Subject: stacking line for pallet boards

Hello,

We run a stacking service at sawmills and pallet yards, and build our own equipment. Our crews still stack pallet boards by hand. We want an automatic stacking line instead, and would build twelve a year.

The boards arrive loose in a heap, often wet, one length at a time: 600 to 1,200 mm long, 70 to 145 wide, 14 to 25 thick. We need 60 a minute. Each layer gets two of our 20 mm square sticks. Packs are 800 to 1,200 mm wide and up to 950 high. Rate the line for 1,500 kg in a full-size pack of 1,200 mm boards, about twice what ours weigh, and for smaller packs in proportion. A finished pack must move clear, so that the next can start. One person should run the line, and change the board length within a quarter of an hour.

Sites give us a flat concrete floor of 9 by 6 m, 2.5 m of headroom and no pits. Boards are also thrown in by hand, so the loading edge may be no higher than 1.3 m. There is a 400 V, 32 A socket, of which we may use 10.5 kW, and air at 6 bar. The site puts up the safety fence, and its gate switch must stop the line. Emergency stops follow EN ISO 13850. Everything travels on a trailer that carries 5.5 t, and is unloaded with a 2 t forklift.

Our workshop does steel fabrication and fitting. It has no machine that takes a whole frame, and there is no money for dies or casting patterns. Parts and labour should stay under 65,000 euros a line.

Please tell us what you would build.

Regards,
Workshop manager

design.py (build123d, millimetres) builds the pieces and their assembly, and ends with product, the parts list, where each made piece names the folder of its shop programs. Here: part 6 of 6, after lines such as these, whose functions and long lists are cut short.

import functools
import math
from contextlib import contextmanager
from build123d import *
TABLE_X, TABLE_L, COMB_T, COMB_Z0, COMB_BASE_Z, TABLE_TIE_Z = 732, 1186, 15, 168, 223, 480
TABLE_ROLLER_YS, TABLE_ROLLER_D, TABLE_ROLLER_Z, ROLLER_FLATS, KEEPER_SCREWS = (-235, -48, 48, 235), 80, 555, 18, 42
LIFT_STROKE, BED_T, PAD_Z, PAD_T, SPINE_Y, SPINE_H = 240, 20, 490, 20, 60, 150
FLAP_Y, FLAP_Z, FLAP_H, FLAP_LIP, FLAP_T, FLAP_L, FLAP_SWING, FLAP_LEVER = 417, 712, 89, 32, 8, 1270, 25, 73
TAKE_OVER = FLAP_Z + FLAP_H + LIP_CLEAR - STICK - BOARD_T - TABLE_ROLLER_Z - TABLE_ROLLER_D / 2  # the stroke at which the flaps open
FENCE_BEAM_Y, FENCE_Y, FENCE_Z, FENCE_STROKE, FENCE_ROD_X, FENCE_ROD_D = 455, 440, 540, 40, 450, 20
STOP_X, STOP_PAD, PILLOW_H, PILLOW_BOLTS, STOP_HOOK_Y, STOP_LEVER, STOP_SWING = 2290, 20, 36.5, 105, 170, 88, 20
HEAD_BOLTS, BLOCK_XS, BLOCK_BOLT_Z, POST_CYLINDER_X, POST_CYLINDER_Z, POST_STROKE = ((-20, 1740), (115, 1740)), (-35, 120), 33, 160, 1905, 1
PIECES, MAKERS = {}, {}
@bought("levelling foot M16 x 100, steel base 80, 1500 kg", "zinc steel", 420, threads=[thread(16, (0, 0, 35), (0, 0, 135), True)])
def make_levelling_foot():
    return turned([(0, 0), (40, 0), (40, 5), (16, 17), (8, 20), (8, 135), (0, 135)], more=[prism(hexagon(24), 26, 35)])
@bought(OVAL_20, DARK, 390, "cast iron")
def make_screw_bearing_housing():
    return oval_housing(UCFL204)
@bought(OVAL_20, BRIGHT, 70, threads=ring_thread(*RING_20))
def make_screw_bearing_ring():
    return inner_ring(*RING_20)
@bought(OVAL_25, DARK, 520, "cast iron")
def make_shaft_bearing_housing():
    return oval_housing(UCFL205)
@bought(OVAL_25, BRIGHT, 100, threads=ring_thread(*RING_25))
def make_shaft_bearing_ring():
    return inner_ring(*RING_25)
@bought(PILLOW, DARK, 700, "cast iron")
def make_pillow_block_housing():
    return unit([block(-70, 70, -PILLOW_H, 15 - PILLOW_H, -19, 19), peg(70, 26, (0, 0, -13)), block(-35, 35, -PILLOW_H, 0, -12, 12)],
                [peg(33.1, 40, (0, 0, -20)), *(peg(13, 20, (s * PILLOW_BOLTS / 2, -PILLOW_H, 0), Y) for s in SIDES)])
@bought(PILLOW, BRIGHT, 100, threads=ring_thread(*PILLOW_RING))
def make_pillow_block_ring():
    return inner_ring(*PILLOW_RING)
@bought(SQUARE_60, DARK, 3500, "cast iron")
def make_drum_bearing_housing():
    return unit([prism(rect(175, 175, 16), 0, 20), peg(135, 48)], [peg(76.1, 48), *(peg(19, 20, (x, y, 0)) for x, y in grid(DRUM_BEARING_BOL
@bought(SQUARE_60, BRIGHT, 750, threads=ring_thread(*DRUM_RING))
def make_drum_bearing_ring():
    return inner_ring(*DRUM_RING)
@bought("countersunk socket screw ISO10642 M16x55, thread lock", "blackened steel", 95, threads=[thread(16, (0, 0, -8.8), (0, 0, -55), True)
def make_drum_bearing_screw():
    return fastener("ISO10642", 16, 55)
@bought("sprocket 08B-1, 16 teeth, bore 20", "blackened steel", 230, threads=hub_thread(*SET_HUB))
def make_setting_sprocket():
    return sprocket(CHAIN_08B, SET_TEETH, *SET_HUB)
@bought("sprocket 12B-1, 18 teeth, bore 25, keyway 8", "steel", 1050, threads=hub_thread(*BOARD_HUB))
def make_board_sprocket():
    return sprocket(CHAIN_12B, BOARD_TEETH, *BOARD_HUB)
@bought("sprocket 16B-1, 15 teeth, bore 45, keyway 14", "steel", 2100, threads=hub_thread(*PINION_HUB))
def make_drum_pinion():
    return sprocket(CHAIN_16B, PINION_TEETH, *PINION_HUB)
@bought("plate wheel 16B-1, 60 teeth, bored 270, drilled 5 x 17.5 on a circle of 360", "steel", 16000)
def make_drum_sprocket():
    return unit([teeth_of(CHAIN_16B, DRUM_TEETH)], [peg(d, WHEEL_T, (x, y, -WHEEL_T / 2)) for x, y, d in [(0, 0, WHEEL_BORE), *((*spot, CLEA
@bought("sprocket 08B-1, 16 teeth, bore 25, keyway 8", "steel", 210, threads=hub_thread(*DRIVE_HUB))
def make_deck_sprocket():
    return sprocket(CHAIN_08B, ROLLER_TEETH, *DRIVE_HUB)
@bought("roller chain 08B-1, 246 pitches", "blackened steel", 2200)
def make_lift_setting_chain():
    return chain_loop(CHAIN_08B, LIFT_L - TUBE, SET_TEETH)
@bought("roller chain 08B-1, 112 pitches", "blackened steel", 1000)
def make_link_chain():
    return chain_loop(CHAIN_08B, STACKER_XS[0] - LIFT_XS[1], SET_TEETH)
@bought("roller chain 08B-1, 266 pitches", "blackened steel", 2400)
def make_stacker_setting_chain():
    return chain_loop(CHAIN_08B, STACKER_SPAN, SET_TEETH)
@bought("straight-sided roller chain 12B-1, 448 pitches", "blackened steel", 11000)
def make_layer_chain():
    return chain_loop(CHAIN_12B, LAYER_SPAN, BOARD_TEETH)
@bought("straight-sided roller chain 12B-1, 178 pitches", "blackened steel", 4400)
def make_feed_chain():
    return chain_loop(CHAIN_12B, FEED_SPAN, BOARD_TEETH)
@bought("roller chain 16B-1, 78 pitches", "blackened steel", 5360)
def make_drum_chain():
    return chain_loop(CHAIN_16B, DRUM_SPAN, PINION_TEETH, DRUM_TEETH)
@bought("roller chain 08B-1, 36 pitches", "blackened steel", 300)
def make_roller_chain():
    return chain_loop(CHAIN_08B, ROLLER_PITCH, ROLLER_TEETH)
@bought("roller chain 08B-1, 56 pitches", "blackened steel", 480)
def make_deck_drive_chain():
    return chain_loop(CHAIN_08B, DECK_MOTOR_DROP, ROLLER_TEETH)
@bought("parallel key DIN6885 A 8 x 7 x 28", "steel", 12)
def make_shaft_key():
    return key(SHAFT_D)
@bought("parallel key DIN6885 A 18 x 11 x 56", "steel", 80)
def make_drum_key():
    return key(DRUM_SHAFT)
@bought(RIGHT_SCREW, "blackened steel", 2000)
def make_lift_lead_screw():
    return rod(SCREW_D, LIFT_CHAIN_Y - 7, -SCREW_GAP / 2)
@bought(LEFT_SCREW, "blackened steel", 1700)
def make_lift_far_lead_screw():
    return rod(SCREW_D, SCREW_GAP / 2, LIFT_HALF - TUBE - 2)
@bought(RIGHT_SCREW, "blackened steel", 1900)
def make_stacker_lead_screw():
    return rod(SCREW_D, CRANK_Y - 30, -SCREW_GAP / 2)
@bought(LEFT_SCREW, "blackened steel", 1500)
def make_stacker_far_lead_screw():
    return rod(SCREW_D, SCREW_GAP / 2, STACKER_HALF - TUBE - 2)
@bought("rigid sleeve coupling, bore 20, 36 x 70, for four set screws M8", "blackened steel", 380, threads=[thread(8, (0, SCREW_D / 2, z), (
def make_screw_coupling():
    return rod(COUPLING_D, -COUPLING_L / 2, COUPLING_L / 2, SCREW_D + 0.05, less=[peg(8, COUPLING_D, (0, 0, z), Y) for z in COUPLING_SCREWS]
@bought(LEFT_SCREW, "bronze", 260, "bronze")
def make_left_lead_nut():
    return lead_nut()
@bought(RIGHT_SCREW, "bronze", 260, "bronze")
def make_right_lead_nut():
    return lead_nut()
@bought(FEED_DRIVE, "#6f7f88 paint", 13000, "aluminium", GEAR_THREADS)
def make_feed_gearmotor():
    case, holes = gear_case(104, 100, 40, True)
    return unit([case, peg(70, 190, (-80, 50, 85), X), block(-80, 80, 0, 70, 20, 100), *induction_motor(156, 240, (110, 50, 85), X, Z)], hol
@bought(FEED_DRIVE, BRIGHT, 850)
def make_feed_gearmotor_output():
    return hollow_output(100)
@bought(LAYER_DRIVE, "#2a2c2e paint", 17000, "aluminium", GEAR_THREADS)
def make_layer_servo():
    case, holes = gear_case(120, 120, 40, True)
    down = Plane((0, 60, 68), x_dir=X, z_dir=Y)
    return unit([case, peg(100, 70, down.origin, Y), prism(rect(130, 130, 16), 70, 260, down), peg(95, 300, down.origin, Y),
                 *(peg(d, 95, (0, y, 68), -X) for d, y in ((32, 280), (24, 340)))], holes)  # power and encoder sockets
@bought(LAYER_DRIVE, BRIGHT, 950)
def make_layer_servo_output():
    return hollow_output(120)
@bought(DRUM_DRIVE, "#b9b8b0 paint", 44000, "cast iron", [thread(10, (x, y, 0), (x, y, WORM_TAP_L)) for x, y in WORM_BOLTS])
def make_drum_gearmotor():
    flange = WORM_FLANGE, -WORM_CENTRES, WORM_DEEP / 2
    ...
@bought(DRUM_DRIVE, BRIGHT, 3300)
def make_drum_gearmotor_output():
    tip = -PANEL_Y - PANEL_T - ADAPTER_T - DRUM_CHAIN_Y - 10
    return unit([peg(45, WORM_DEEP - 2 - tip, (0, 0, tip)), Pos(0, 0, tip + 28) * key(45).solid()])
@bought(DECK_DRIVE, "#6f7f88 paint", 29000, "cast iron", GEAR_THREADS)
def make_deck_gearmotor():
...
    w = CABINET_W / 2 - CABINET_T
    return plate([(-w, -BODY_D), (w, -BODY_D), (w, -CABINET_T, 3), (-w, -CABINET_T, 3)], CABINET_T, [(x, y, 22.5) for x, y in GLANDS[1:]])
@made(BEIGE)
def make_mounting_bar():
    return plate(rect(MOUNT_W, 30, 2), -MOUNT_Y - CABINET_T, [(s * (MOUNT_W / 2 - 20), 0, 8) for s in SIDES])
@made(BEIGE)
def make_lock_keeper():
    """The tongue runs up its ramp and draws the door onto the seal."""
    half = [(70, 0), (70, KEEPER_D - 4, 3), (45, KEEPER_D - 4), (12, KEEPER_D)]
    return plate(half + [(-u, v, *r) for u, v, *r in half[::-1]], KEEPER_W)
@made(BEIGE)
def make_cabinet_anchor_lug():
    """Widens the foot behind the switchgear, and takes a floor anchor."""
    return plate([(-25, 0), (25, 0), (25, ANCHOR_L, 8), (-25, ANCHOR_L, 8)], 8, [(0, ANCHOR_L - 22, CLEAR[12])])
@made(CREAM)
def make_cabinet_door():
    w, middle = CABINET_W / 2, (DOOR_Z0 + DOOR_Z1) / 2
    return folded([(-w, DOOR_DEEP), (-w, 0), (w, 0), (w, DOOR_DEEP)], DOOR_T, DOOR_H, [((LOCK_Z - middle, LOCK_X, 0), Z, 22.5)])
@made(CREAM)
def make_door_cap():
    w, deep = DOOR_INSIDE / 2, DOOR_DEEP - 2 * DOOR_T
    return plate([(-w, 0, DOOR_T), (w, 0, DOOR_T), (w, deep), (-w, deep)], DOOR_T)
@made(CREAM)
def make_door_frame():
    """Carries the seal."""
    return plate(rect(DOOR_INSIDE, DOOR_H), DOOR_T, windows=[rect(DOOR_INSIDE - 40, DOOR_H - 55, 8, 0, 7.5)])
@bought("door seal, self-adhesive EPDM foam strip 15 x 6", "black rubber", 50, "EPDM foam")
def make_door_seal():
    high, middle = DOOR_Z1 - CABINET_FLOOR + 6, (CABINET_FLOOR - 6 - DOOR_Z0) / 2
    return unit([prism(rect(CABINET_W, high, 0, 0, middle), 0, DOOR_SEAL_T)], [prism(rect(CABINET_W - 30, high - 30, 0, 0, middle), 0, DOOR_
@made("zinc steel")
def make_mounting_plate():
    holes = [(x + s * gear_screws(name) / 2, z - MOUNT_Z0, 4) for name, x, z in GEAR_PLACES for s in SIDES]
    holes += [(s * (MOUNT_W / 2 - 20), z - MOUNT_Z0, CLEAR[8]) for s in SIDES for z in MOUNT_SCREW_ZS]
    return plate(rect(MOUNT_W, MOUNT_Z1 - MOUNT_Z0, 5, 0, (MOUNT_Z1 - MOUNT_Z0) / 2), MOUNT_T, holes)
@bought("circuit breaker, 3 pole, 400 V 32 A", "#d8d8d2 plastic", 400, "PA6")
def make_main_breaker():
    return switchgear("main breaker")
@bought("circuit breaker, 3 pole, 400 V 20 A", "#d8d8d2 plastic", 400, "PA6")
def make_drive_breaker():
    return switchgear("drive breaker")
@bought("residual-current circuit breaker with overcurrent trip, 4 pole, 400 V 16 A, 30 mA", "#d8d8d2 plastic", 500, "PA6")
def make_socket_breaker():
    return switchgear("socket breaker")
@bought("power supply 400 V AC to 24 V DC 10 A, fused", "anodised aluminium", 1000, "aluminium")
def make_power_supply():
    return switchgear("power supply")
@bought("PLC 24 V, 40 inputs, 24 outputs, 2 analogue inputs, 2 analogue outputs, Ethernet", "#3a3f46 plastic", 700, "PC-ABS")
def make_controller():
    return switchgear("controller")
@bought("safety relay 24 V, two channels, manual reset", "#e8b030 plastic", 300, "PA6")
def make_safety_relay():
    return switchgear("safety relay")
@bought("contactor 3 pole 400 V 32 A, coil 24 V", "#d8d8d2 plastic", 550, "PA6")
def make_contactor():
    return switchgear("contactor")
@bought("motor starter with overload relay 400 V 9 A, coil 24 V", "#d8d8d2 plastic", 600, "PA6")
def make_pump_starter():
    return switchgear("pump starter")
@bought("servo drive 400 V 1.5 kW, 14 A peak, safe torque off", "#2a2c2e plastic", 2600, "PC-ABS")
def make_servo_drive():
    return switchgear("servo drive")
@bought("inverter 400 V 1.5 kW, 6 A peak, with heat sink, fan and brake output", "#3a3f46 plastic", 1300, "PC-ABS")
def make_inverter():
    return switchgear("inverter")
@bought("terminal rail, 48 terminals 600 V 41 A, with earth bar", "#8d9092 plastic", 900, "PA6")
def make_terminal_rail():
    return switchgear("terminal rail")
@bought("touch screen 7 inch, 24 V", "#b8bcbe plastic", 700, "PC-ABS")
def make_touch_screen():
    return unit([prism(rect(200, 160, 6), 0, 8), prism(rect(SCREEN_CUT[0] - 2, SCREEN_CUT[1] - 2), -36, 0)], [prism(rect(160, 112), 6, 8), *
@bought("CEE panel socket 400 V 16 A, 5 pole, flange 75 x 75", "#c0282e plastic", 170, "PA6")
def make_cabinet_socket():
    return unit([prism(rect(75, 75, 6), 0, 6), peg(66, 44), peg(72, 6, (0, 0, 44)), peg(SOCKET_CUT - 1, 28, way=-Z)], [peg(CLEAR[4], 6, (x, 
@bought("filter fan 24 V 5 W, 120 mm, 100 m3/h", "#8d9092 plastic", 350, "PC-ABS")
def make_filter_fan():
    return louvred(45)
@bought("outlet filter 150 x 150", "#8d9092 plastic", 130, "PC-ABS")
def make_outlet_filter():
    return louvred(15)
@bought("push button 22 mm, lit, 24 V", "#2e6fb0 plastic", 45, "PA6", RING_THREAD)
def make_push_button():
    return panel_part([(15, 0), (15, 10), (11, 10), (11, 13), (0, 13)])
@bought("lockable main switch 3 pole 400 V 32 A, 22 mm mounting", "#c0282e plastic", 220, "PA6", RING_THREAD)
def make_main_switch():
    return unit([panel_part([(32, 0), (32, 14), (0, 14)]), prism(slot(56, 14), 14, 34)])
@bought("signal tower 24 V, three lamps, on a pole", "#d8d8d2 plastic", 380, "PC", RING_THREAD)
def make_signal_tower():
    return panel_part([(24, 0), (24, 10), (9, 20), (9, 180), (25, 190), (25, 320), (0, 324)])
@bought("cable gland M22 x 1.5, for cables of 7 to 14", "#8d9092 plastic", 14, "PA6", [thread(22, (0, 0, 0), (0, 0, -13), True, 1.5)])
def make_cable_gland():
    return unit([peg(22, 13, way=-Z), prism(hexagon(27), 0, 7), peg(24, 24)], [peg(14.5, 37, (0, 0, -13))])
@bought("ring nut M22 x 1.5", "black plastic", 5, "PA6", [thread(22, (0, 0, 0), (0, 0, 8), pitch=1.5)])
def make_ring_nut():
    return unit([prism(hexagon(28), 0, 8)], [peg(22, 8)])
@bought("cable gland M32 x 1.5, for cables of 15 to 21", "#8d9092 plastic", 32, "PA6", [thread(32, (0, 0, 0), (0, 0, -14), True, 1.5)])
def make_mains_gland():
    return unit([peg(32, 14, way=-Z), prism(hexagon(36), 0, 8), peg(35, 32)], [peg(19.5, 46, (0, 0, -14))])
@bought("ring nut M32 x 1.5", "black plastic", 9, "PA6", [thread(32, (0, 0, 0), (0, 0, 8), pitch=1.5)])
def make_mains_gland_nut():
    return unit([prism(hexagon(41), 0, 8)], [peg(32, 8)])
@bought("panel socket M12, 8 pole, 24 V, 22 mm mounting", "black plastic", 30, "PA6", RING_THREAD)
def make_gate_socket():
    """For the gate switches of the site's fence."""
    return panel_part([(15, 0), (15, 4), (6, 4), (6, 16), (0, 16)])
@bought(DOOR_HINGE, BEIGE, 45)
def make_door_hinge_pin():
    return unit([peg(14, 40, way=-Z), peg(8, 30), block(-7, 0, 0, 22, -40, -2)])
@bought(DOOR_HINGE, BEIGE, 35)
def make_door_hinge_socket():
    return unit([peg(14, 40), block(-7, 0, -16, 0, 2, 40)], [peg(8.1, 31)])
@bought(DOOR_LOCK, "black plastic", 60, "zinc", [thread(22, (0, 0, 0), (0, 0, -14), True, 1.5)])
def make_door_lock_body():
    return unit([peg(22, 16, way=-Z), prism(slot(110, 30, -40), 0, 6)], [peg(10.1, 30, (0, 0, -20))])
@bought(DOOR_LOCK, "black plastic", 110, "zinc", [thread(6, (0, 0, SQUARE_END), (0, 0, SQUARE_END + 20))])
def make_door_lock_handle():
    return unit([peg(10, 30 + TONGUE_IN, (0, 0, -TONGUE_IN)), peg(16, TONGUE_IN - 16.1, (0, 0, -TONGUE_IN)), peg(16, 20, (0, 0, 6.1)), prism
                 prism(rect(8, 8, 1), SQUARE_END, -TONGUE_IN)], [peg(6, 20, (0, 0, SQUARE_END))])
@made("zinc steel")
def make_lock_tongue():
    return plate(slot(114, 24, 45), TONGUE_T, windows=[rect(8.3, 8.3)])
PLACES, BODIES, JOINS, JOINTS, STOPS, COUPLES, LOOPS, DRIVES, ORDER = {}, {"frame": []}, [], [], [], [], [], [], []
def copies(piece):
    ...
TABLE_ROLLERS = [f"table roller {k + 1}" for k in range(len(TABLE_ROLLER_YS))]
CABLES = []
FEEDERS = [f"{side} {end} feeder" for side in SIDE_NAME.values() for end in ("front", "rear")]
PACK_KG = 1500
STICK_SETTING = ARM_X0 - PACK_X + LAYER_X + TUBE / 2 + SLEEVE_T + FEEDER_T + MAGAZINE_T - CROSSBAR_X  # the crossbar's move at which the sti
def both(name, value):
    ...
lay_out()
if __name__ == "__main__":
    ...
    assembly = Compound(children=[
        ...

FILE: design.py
        *copies("Layer end plate"),  # Layer end plate
        *copies("Levelling foot"),  # Levelling foot
        *copies("Nut M16"),  # Nut M16
        *copies("Return shoe"),  # Return shoe
        *copies("Shoe clamp"),  # Shoe clamp
        *copies("Cap screw M6x35 with thread lock"),  # Cap screw M6x35 with thread lock
        *copies("Top tie"),  # Top tie
        *copies("Top tie flange"),  # Top tie flange
        *copies("Cap screw M6x16 with thread lock"),  # Cap screw M6x16 with thread lock
        *copies("Photocell"),  # Photocell
        *copies("Valve bank"),  # Valve bank
        *copies("Junction box"),  # Junction box
        *copies("Air regulator"),  # Air regulator
        *copies("Lift cylinder"),  # Lift cylinder
        *copies("Lift cylinder rod"),  # Lift cylinder rod
        *copies("Bolt M12x35 with thread lock"),  # Bolt M12x35 with thread lock
        *copies("Guide column foot"),  # Guide column foot
        *copies("Guide column"),  # Guide column
        *copies("Guide bush"),  # Guide bush
        *copies("Guide wiper"),  # Guide wiper
        *copies("Grease nipple"),  # Grease nipple
        *copies("Bolt M10x30 with thread lock"),  # Bolt M10x30 with thread lock
        *copies("Guide rod"),  # Guide rod
        *copies("Table spine"),  # Table spine
        *copies("Table pad"),  # Table pad
        *copies("Guide socket"),  # Guide socket
        *copies("Table comb"),  # Table comb
        *copies("Table tie"),  # Table tie
        *copies("Bolt M16x40 with thread lock"),  # Bolt M16x40 with thread lock
        *copies("Table roller stator"),  # Table roller stator
        *copies("Table roller shell"),  # Table roller shell
        *copies("Roller keeper"),  # Roller keeper
        *copies("Side beam"),  # Side beam
        *copies("Beam end plate"),  # Beam end plate
        *copies("Beam cover bar"),  # Beam cover bar
        *copies("Flap cylinder lug"),  # Flap cylinder lug
        *copies("Beam tab"),  # Beam tab
        *copies("Flap hinge base"),  # Flap hinge base
        *copies("Flap hinge leaf"),  # Flap hinge leaf
        *copies("Flap"),  # Flap
        *copies("Flap lip"),  # Flap lip
        *copies("Flap lever"),  # Flap lever
        *copies("Flap tail"),  # Flap tail
        *copies("Flap stop"),  # Flap stop
        *copies("Pivot cylinder"),  # Pivot cylinder
        *copies("Pivot cylinder rod"),  # Pivot cylinder rod
        *copies("Shoulder screw"),  # Shoulder screw
        *copies("Carrier shoe"),  # Carrier shoe
        *copies("Carrier nut plate"),  # Carrier nut plate
        *copies("Carrier outer cheek"),  # Carrier outer cheek
        *copies("Carrier inner cheek"),  # Carrier inner cheek
        *copies("Carrier cap"),  # Carrier cap
        *copies("Carrier ledge"),  # Carrier ledge
        *copies("Right lead nut"),  # Right lead nut
        *copies("Cap screw M6x20 with thread lock"),  # Cap screw M6x20 with thread lock
        *copies("Cap screw M8x20 with thread lock"),  # Cap screw M8x20 with thread lock
        *copies("Left lead nut"),  # Left lead nut
        *copies("Screw bearing housing"),  # Screw bearing housing
        *copies("Screw bearing ring"),  # Screw bearing ring
        *copies("Bolt M10x25 with thread lock"),  # Bolt M10x25 with thread lock
        *copies("Lift lead screw"),  # Lift lead screw
        *copies("Screw coupling"),  # Screw coupling
        *copies("Lift far lead screw"),  # Lift far lead screw
        *copies("Set screw M8x8 with thread lock"),  # Set screw M8x8 with thread lock
        *copies("Setting sprocket"),  # Setting sprocket
        *copies("Set screw M6x10 with thread lock"),  # Set screw M6x10 with thread lock
        *copies("Set screw M6x6 with thread lock"),  # Set screw M6x6 with thread lock
        *copies("Lift setting chain"),  # Lift setting chain
        *copies("Tie bar"),  # Tie bar
        *copies("Bolt M8x16 with thread lock"),  # Bolt M8x16 with thread lock
        *copies("Stacker side rail"),  # Stacker side rail
        *copies("Tray bearer"),  # Tray bearer
        *copies("Stacker leg"),  # Stacker leg
        *copies("Stacker sill"),  # Stacker sill
        *copies("Stacker cross rail"),  # Stacker cross rail
        *copies("Stop cylinder bar"),  # Stop cylinder bar
        *copies("Stop cylinder lug"),  # Stop cylinder lug
        *copies("Pillow pad"),  # Pillow pad
        *copies("Tail plate"),  # Tail plate
        *copies("Jack lug"),  # Jack lug
        *copies("Stacker top rail"),  # Stacker top rail
        *copies("Crossbar ledge"),  # Crossbar ledge
        *copies("Stop button plate"),  # Stop button plate
        *copies("Post"),  # Post
        *copies("Post gusset"),  # Post gusset
        *copies("Head bracket"),  # Head bracket
        *copies("Brace lug"),  # Brace lug
        *copies("Brace"),  # Brace
        *copies("Hole plug"),  # Hole plug
        *copies("Stop button base"),  # Stop button base
        *copies("Stop button lid"),  # Stop button lid
        *copies("Stop button head"),  # Stop button head

        *copies("Cap screw M4x30"),  # Cap screw M4x30
        *copies("Drip tray"),  # Drip tray
        *copies("Tray end"),  # Tray end
        *copies("Tank pad"),  # Tank pad
        *copies("Pump pad"),  # Pump pad
        *copies("Cooler pad"),  # Cooler pad
        *copies("Oil tank"),  # Oil tank
        *copies("Bolt M10x16 with thread lock"),  # Bolt M10x16 with thread lock
        *copies("Oil valve"),  # Oil valve
        *copies("Pump unit"),  # Pump unit
        *copies("Oil cooler"),  # Oil cooler
        *copies("Bolt M8x12 with thread lock"),  # Bolt M8x12 with thread lock
        *copies("Filler cap"),  # Filler cap
        *copies("Stop shaft"),  # Stop shaft
        *copies("Stop lever"),  # Stop lever
        *copies("Stop hook"),  # Stop hook
        *copies("Pillow block housing"),  # Pillow block housing
        *copies("Pillow block ring"),  # Pillow block ring
        *copies("Fence beam"),  # Fence beam
        *copies("Fence boss"),  # Fence boss
        *copies("Fence carrier"),  # Fence carrier
        *copies("Fence shoe"),  # Fence shoe
        *copies("Fence bush"),  # Fence bush
        *copies("Fence cylinder"),  # Fence cylinder
        *copies("Fence cylinder rod"),  # Fence cylinder rod
        *copies("Fence rod"),  # Fence rod
        *copies("Fence"),  # Fence
        *copies("Bolt M10x20 with thread lock"),  # Bolt M10x20 with thread lock
        *copies("Fence facing"),  # Fence facing
        *copies("Washer M6"),  # Washer M6
        *copies("Cap screw M6x30 with thread lock"),  # Cap screw M6x30 with thread lock
        *copies("Stacker lead screw"),  # Stacker lead screw
        *copies("Stacker far lead screw"),  # Stacker far lead screw
        *copies("Stacker setting chain"),  # Stacker setting chain
        *copies("Head back"),  # Head back
        *copies("Head cheek"),  # Head cheek
        *copies("Head hood"),  # Head hood
        *copies("Post cylinder"),  # Post cylinder
        *copies("Post cylinder rod"),  # Post cylinder rod
        *copies("Arm guide block"),  # Arm guide block
        *copies("Bolt M8x130 with thread lock"),  # Bolt M8x130 with thread lock
        *copies("Nut M8"),  # Nut M8
        *copies("Arm"),  # Arm
        *copies("Thin nut M16x1.5"),  # Thin nut M16x1.5
        *copies("Arm collar"),  # Arm collar
        *copies("Collar boss"),  # Collar boss
        *copies("Collar lug"),  # Collar lug
        *copies("Clamping lever"),  # Clamping lever
        *copies("Pack post"),  # Pack post
        *copies("Pack post cap"),  # Pack post cap
        *copies("Pack post boss"),  # Pack post boss
        *copies("Cap screw M10x35 with thread lock"),  # Cap screw M10x35 with thread lock
        *copies("Layer rail"),  # Layer rail
        *copies("Wear strip"),  # Wear strip
        *copies("Sunk screw M5x16 with thread lock"),  # Sunk screw M5x16 with thread lock
        *copies("Layer head shaft"),  # Layer head shaft
        *copies("Shaft key"),  # Shaft key
        *copies("Board sprocket"),  # Board sprocket
        *copies("Set screw M8x12 with thread lock"),  # Set screw M8x12 with thread lock
        *copies("Shaft bearing housing"),  # Shaft bearing housing
        *copies("Shaft bearing ring"),  # Shaft bearing ring
        *copies("Washer M12"),  # Washer M12
        *copies("Bolt M12x30 with thread lock"),  # Bolt M12x30 with thread lock
        *copies("Layer servo"),  # Layer servo
        *copies("Layer servo output"),  # Layer servo output
        *copies("Cap screw M8x25 with thread lock"),  # Cap screw M8x25 with thread lock
        *copies("Take up slider"),  # Take up slider
        *copies("Bolt M12x25 with thread lock"),  # Bolt M12x25 with thread lock
        *copies("Cap screw M10x70 with thread lock"),  # Cap screw M10x70 with thread lock
        *copies("Layer tail shaft"),  # Layer tail shaft
        *copies("Feeder face plate"),  # Feeder face plate
        *copies("Feeder hood"),  # Feeder hood
        *copies("Feeder back plate"),  # Feeder back plate
        *copies("Feeder sleeve"),  # Feeder sleeve
        *copies("Sleeve boss"),  # Sleeve boss
        *copies("Hose grommet"),  # Hose grommet
        *copies("Feeder actuator"),  # Feeder actuator
        *copies("Feeder actuator shaft"),  # Feeder actuator shaft
        *copies("Stick sector"),  # Stick sector
        *copies("Sector hub"),  # Sector hub
        *copies("Right magazine"),  # Right magazine
        *copies("Magazine lip"),  # Magazine lip
        *copies("Bolt M6x20 with thread lock"),  # Bolt M6x20 with thread lock
        *copies("Nut M6"),  # Nut M6
        *copies("Left magazine"),  # Left magazine
        *copies("Feeder crossbar"),  # Feeder crossbar
        *copies("Washer M10"),  # Washer M10
        *copies("Stick sensor tab"),  # Stick sensor tab
        *copies("Sensor sleeve"),  # Sensor sleeve
        *copies("Sensor arm"),  # Sensor arm
        *copies("Feed side plate"),  # Feed side plate
        *copies("Feed crossbar"),  # Feed crossbar
        *copies("Feed leg"),  # Feed leg
        *copies("Feed sill"),  # Feed sill
        *copies("Feed rail"),  # Feed rail
        *copies("Feed tail shaft"),  # Feed tail shaft
        *copies("Feed head shaft"),  # Feed head shaft
        *copies("Feed gearmotor"),  # Feed gearmotor
        *copies("Feed gearmotor output"),  # Feed gearmotor output
        *copies("Feed chain"),  # Feed chain
        *copies("Layer chain"),  # Layer chain
        *copies("Link chain"),  # Link chain
        *copies("Box hood"),  # Box hood
        *copies("Box near side"),  # Box near side
        *copies("Box far side"),  # Box far side
        *copies("Cap screw M6x12 with thread lock"),  # Cap screw M6x12 with thread lock
        *copies("Near chain guard"),  # Near chain guard
        *copies("Guard chain end"),  # Guard chain end
        *copies("Guard end"),  # Guard end
        *copies("Chain mouth"),  # Chain mouth
        *copies("Stacker panel"),  # Stacker panel
        *copies("Far chain guard"),  # Far chain guard
        *copies("Crank hub"),  # Crank hub
        *copies("Crank arm"),  # Crank arm
        *copies("Set screw M8x10 with thread lock"),  # Set screw M8x10 with thread lock
        *copies("Crank handle"),  # Crank handle
        *copies("Beam cover"),  # Beam cover
        *copies("Near drum panel"),  # Near drum panel
        *copies("Drum sill"),  # Drum sill
        *copies("Drum tie"),  # Drum tie
        *copies("Exit apron"),  # Exit apron
        *copies("Far drum panel"),  # Far drum panel
        *copies("Finger lug"),  # Finger lug
        *copies("Arch post"),  # Arch post
        *copies("Drum leg"),  # Drum leg
        *copies("Drum skin"),  # Drum skin
        *copies("Drum web"),  # Drum web
        *copies("Drum hub"),  # Drum hub
        *copies("Drum standoff"),  # Drum standoff
        *copies("Drum band"),  # Drum band
        *copies("Cleat"),  # Cleat
        *copies("Drum shaft"),  # Drum shaft
        *copies("Drum key"),  # Drum key
        *copies("Set screw M12x25 with thread lock"),  # Set screw M12x25 with thread lock
        *copies("Drum sprocket"),  # Drum sprocket
        *copies("Drum bearing housing"),  # Drum bearing housing
        *copies("Drum bearing ring"),  # Drum bearing ring
        *copies("Drum bearing plate"),  # Drum bearing plate
        *copies("Bearing shim"),  # Bearing shim
        *copies("Drum bearing screw"),  # Drum bearing screw
        *copies("Set screw M10x10 with thread lock"),  # Set screw M10x10 with thread lock
        *copies("Drum gearmotor"),  # Drum gearmotor
        *copies("Drum gearmotor output"),  # Drum gearmotor output
        *copies("Gearmotor adapter"),  # Gearmotor adapter
        *copies("Drum pinion"),  # Drum pinion
        *copies("Set screw M10x16 with thread lock"),  # Set screw M10x16 with thread lock
        *copies("Drum chain"),  # Drum chain
        *copies("Arch cover"),  # Arch cover
        *copies("Sunk screw M6x16 with thread lock"),  # Sunk screw M6x16 with thread lock
        *copies("Sight cover"),  # Sight cover
        *copies("Drum hatch"),  # Drum hatch
        *copies("Exit horn"),  # Exit horn
        *copies("Horn bracket"),  # Horn bracket
        *copies("Bolt M12x20 with thread lock"),  # Bolt M12x20 with thread lock
        *copies("Stripper finger"),  # Stripper finger
        *copies("Slide pad"),  # Slide pad
        *copies("Trough floor"),  # Trough floor
        *copies("Trough rib"),  # Trough rib
        *copies("Trough back"),  # Trough back
        *copies("Trough stay"),  # Trough stay
        *copies("Trough post"),  # Trough post
        *copies("Trough post cap"),  # Trough post cap
        *copies("Trough stiffener"),  # Trough stiffener
        *copies("Near trough wing"),  # Near trough wing
        *copies("Wing foot"),  # Wing foot
        *copies("Wing liner"),  # Wing liner
        *copies("Bolt M12x40 with thread lock"),  # Bolt M12x40 with thread lock
        *copies("Nut M12"),  # Nut M12
        *copies("Far trough wing"),  # Far trough wing
        *copies("Deck bottom rail"),  # Deck bottom rail
        *copies("Deck cross rail"),  # Deck cross rail
        *copies("Deck leg"),  # Deck leg
        *copies("Deck end leg"),  # Deck end leg
        *copies("Deck sill"),  # Deck sill
        *copies("Deck post"),  # Deck post
        *copies("Deck top rail"),  # Deck top rail
        *copies("Deck track"),  # Deck track
        *copies("Deck corner plate"),  # Deck corner plate
        *copies("Deck switch plate"),  # Deck switch plate
        *copies("Deck tie bar"),  # Deck tie bar
        *copies("Left bed rail"),  # Left bed rail
        *copies("Bed tie"),  # Bed tie
        *copies("Right bed rail"),  # Right bed rail
        *copies("Track block"),  # Track block
        *copies("Bed link"),  # Bed link
        *copies("Deck motor plate"),  # Deck motor plate
        *copies("Track roller stud"),  # Track roller stud
        *copies("Track roller"),  # Track roller
        *copies("Deck gearmotor"),  # Deck gearmotor
        *copies("Deck gearmotor output"),  # Deck gearmotor output
        *copies("Washer M8"),  # Washer M8
        *copies("Deck sprocket"),  # Deck sprocket
        *copies("Deck roller axle"),  # Deck roller axle
        *copies("Deck roller"),  # Deck roller
        *copies("Cap screw M10x20 with thread lock"),  # Cap screw M10x20 with thread lock
        *copies("Deck drive chain"),  # Deck drive chain
        *copies("Roller chain"),  # Roller chain
        *copies("Drive guard"),  # Drive guard
        *copies("Drive guard floor"),  # Drive guard floor
        *copies("Cap screw M6x10 with thread lock"),  # Cap screw M6x10 with thread lock
        *copies("Roller chain guard"),  # Roller chain guard
        *copies("Cap screw M5x10 with thread lock"),  # Cap screw M5x10 with thread lock
        *copies("Backboard post"),  # Backboard post
        *copies("Backboard rail"),  # Backboard rail
        *copies("Backboard"),  # Backboard
        *copies("Bolt M10x70 with thread lock"),  # Bolt M10x70 with thread lock
        *copies("Cabinet shell"),  # Cabinet shell
        *copies("Cabinet floor"),  # Cabinet floor
        *copies("Mounting bar"),  # Mounting bar
        *copies("Lock keeper"),  # Lock keeper
        *copies("Door hinge pin"),  # Door hinge pin
        *copies("Cabinet anchor lug"),  # Cabinet anchor lug
        *copies("Cabinet roof"),  # Cabinet roof
        *copies("Cabinet socket"),  # Cabinet socket
        *copies("Cap screw M4x16"),  # Cap screw M4x16
        *copies("Nut M4"),  # Nut M4
        *copies("Mains gland"),  # Mains gland
        *copies("Mains gland nut"),  # Mains gland nut
        *copies("Gate socket"),  # Gate socket
        *copies("Ring nut"),  # Ring nut
        *copies("Mounting plate"),  # Mounting plate
        *copies("Main breaker"),  # Main breaker
        *copies("Cap screw M4x8"),  # Cap screw M4x8
        *copies("Power supply"),  # Power supply
        *copies("Controller"),  # Controller
        *copies("Safety relay"),  # Safety relay
        *copies("Contactor"),  # Contactor
        *copies("Drive breaker"),  # Drive breaker
        *copies("Pump starter"),  # Pump starter
        *copies("Servo drive"),  # Servo drive
        *copies("Inverter"),  # Inverter
        *copies("Socket breaker"),  # Socket breaker
        *copies("Terminal rail"),  # Terminal rail
        *copies("Cap screw M8x16 with thread lock"),  # Cap screw M8x16 with thread lock
        *copies("Touch screen"),  # Touch screen
        *copies("Filter fan"),  # Filter fan
        *copies("Cap screw M4x20"),  # Cap screw M4x20
        *copies("Outlet filter"),  # Outlet filter
        *copies("Push button"),  # Push button
        *copies("Cable gland"),  # Cable gland
        *copies("Main switch"),  # Main switch
        *copies("Signal tower"),  # Signal tower
        *copies("Cap screw M4x35"),  # Cap screw M4x35
        *copies("Cabinet door"),  # Cabinet door
        *copies("Door cap"),  # Door cap
        *copies("Door frame"),  # Door frame
        *copies("Door hinge socket"),  # Door hinge socket
        *copies("Door seal"),  # Door seal
        *copies("Door lock body"),  # Door lock body
        *copies("Door lock handle"),  # Door lock handle
        *copies("Lock tongue"),  # Lock tongue
        *copies("Bolt M6x16 with thread lock"),  # Bolt M6x16 with thread lock
        *copies("Mains plug"),  # Mains plug
    ])

    product = {
        "name": "Automatic lumber stacking line",
        "yearly": 12,

        "pieces": {name: PIECES[name] for name in PLACES},
        "bodies": BODIES,
        "joins": JOINS,
        "joints": JOINTS,  # the feeders on their crossbars, sensor holders, trough wings and the arm in its collar also slide once their screws are slackened; they are listed as clamped
        "stops": STOPS,
        "loops": LOOPS,
        "couples": COUPLES,
        "drives": DRIVES,  # the lift's "brake" is its load-holding valve; the flaps and stops are rated at their hinges, through their levers; the drum and feed at 80 Hz, to which their inverters are set
        "order": ORDER,
        # Mains, 400 V 32 A: 5G6 lead (it is uncoiled for use), main switch, breaker, and two contactors that the safety relay opens; the six stop buttons and the gate socket are in series on both its channels.
        # After the contactors and the 20 A breaker: servo drive (14 A peak) to the layer servo, trunks 5 and 6; inverters (6 A peak) to the drum motor with brake and encoder,
        # trunks 1 and 2, the feed motor, trunk 3, the table rollers, trunk 7, and the outfeed motor, trunk 8. After the contactors: starter (9 A) to the pump, trunk 4.
        # The four sockets hang on the 16 A residual-current breaker. Earth: the lead's core to the earth bar, and from there the cabinet, its door, each motor, each frame and the table.
        # 24 V 10 A from the power supply: PLC, screen, buttons, tower and fan; junction boxes, trunks 9 to 11, the lift's position sensor,
        # the pressure switch, the oil valve and the cooler's fans; valve bank and reed switches, trunk 12; stop circuit, trunk 13. A stop also vents the air and lets the lift's holding valve shut.
        # Air, 6 to 8 bar: regulator, valve bank, cylinders and feeders. Oil, 60 bar: tank, pump, valve, lift cylinder, and back through the valve, its filter and the cooler into the tank.
        "cables": CABLES,
        "tools": [{"on": "Table roller stator-2", "at": [TABLE_X, 0, TABLE_ROLLER_Z], "payload_kg": PACK_KG}],
        "carries": [{"on": [f"{piece}-{k}" for k in numbers], "newtons": 9.81 * PACK_KG} for piece, numbers in (("Table roller shell", (1, 2, 3, 4)), ("Flap lip", (1, 2)), ("Deck roller", range(8, 15)))],
        "spec": {"grams": 5_000_000, "volts": 400, "watts": 10500, "loads": [{"in": "Lift cylinder-1", "bar": 60}]},
        "show": [
            {"move": {"rear crossbar": STICK_SETTING}, "seconds": 0.4},
            {"move": {"drum": 27, "feed": 360, "layer transfer": 360}, "seconds": 1.3, "steady": True},
            {"move": {**both("fence", FENCE_STROKE), **dict.fromkeys(FEEDERS, 90)}, "seconds": 0.5},
            {"move": {"stops": STOP_SWING, **both("fence", 0), **dict.fromkeys(FEEDERS, 0)}, "seconds": 0.5},
            {"move": {"layer transfer": 1080}, "seconds": 0.8},
            {"move": {"drum": 48, "feed": 640, "stops": 0, "lift": TAKE_OVER}, "seconds": 1},
            {"move": {"drum": 54, "feed": 720, **both("flap", FLAP_SWING)}, "seconds": 0.3},
            {"move": {"drum": 64, "feed": 860, "lift": LIFT_STROKE, "pack post": POST_STROKE}, "seconds": 0.5},
            {"move": {"drum": 81, "feed": 1080, **both("flap", 0), "outfeed": 336, **dict.fromkeys(TABLE_ROLLERS, 252)}, "seconds": 0.8},
            {"move": {"drum": 98, "feed": 1300, "lift": 0, "pack post": 0, "outfeed": 672}, "seconds": 0.8},
            {"move": {"crank": 1800}, "seconds": 0.5},
        ],
    }
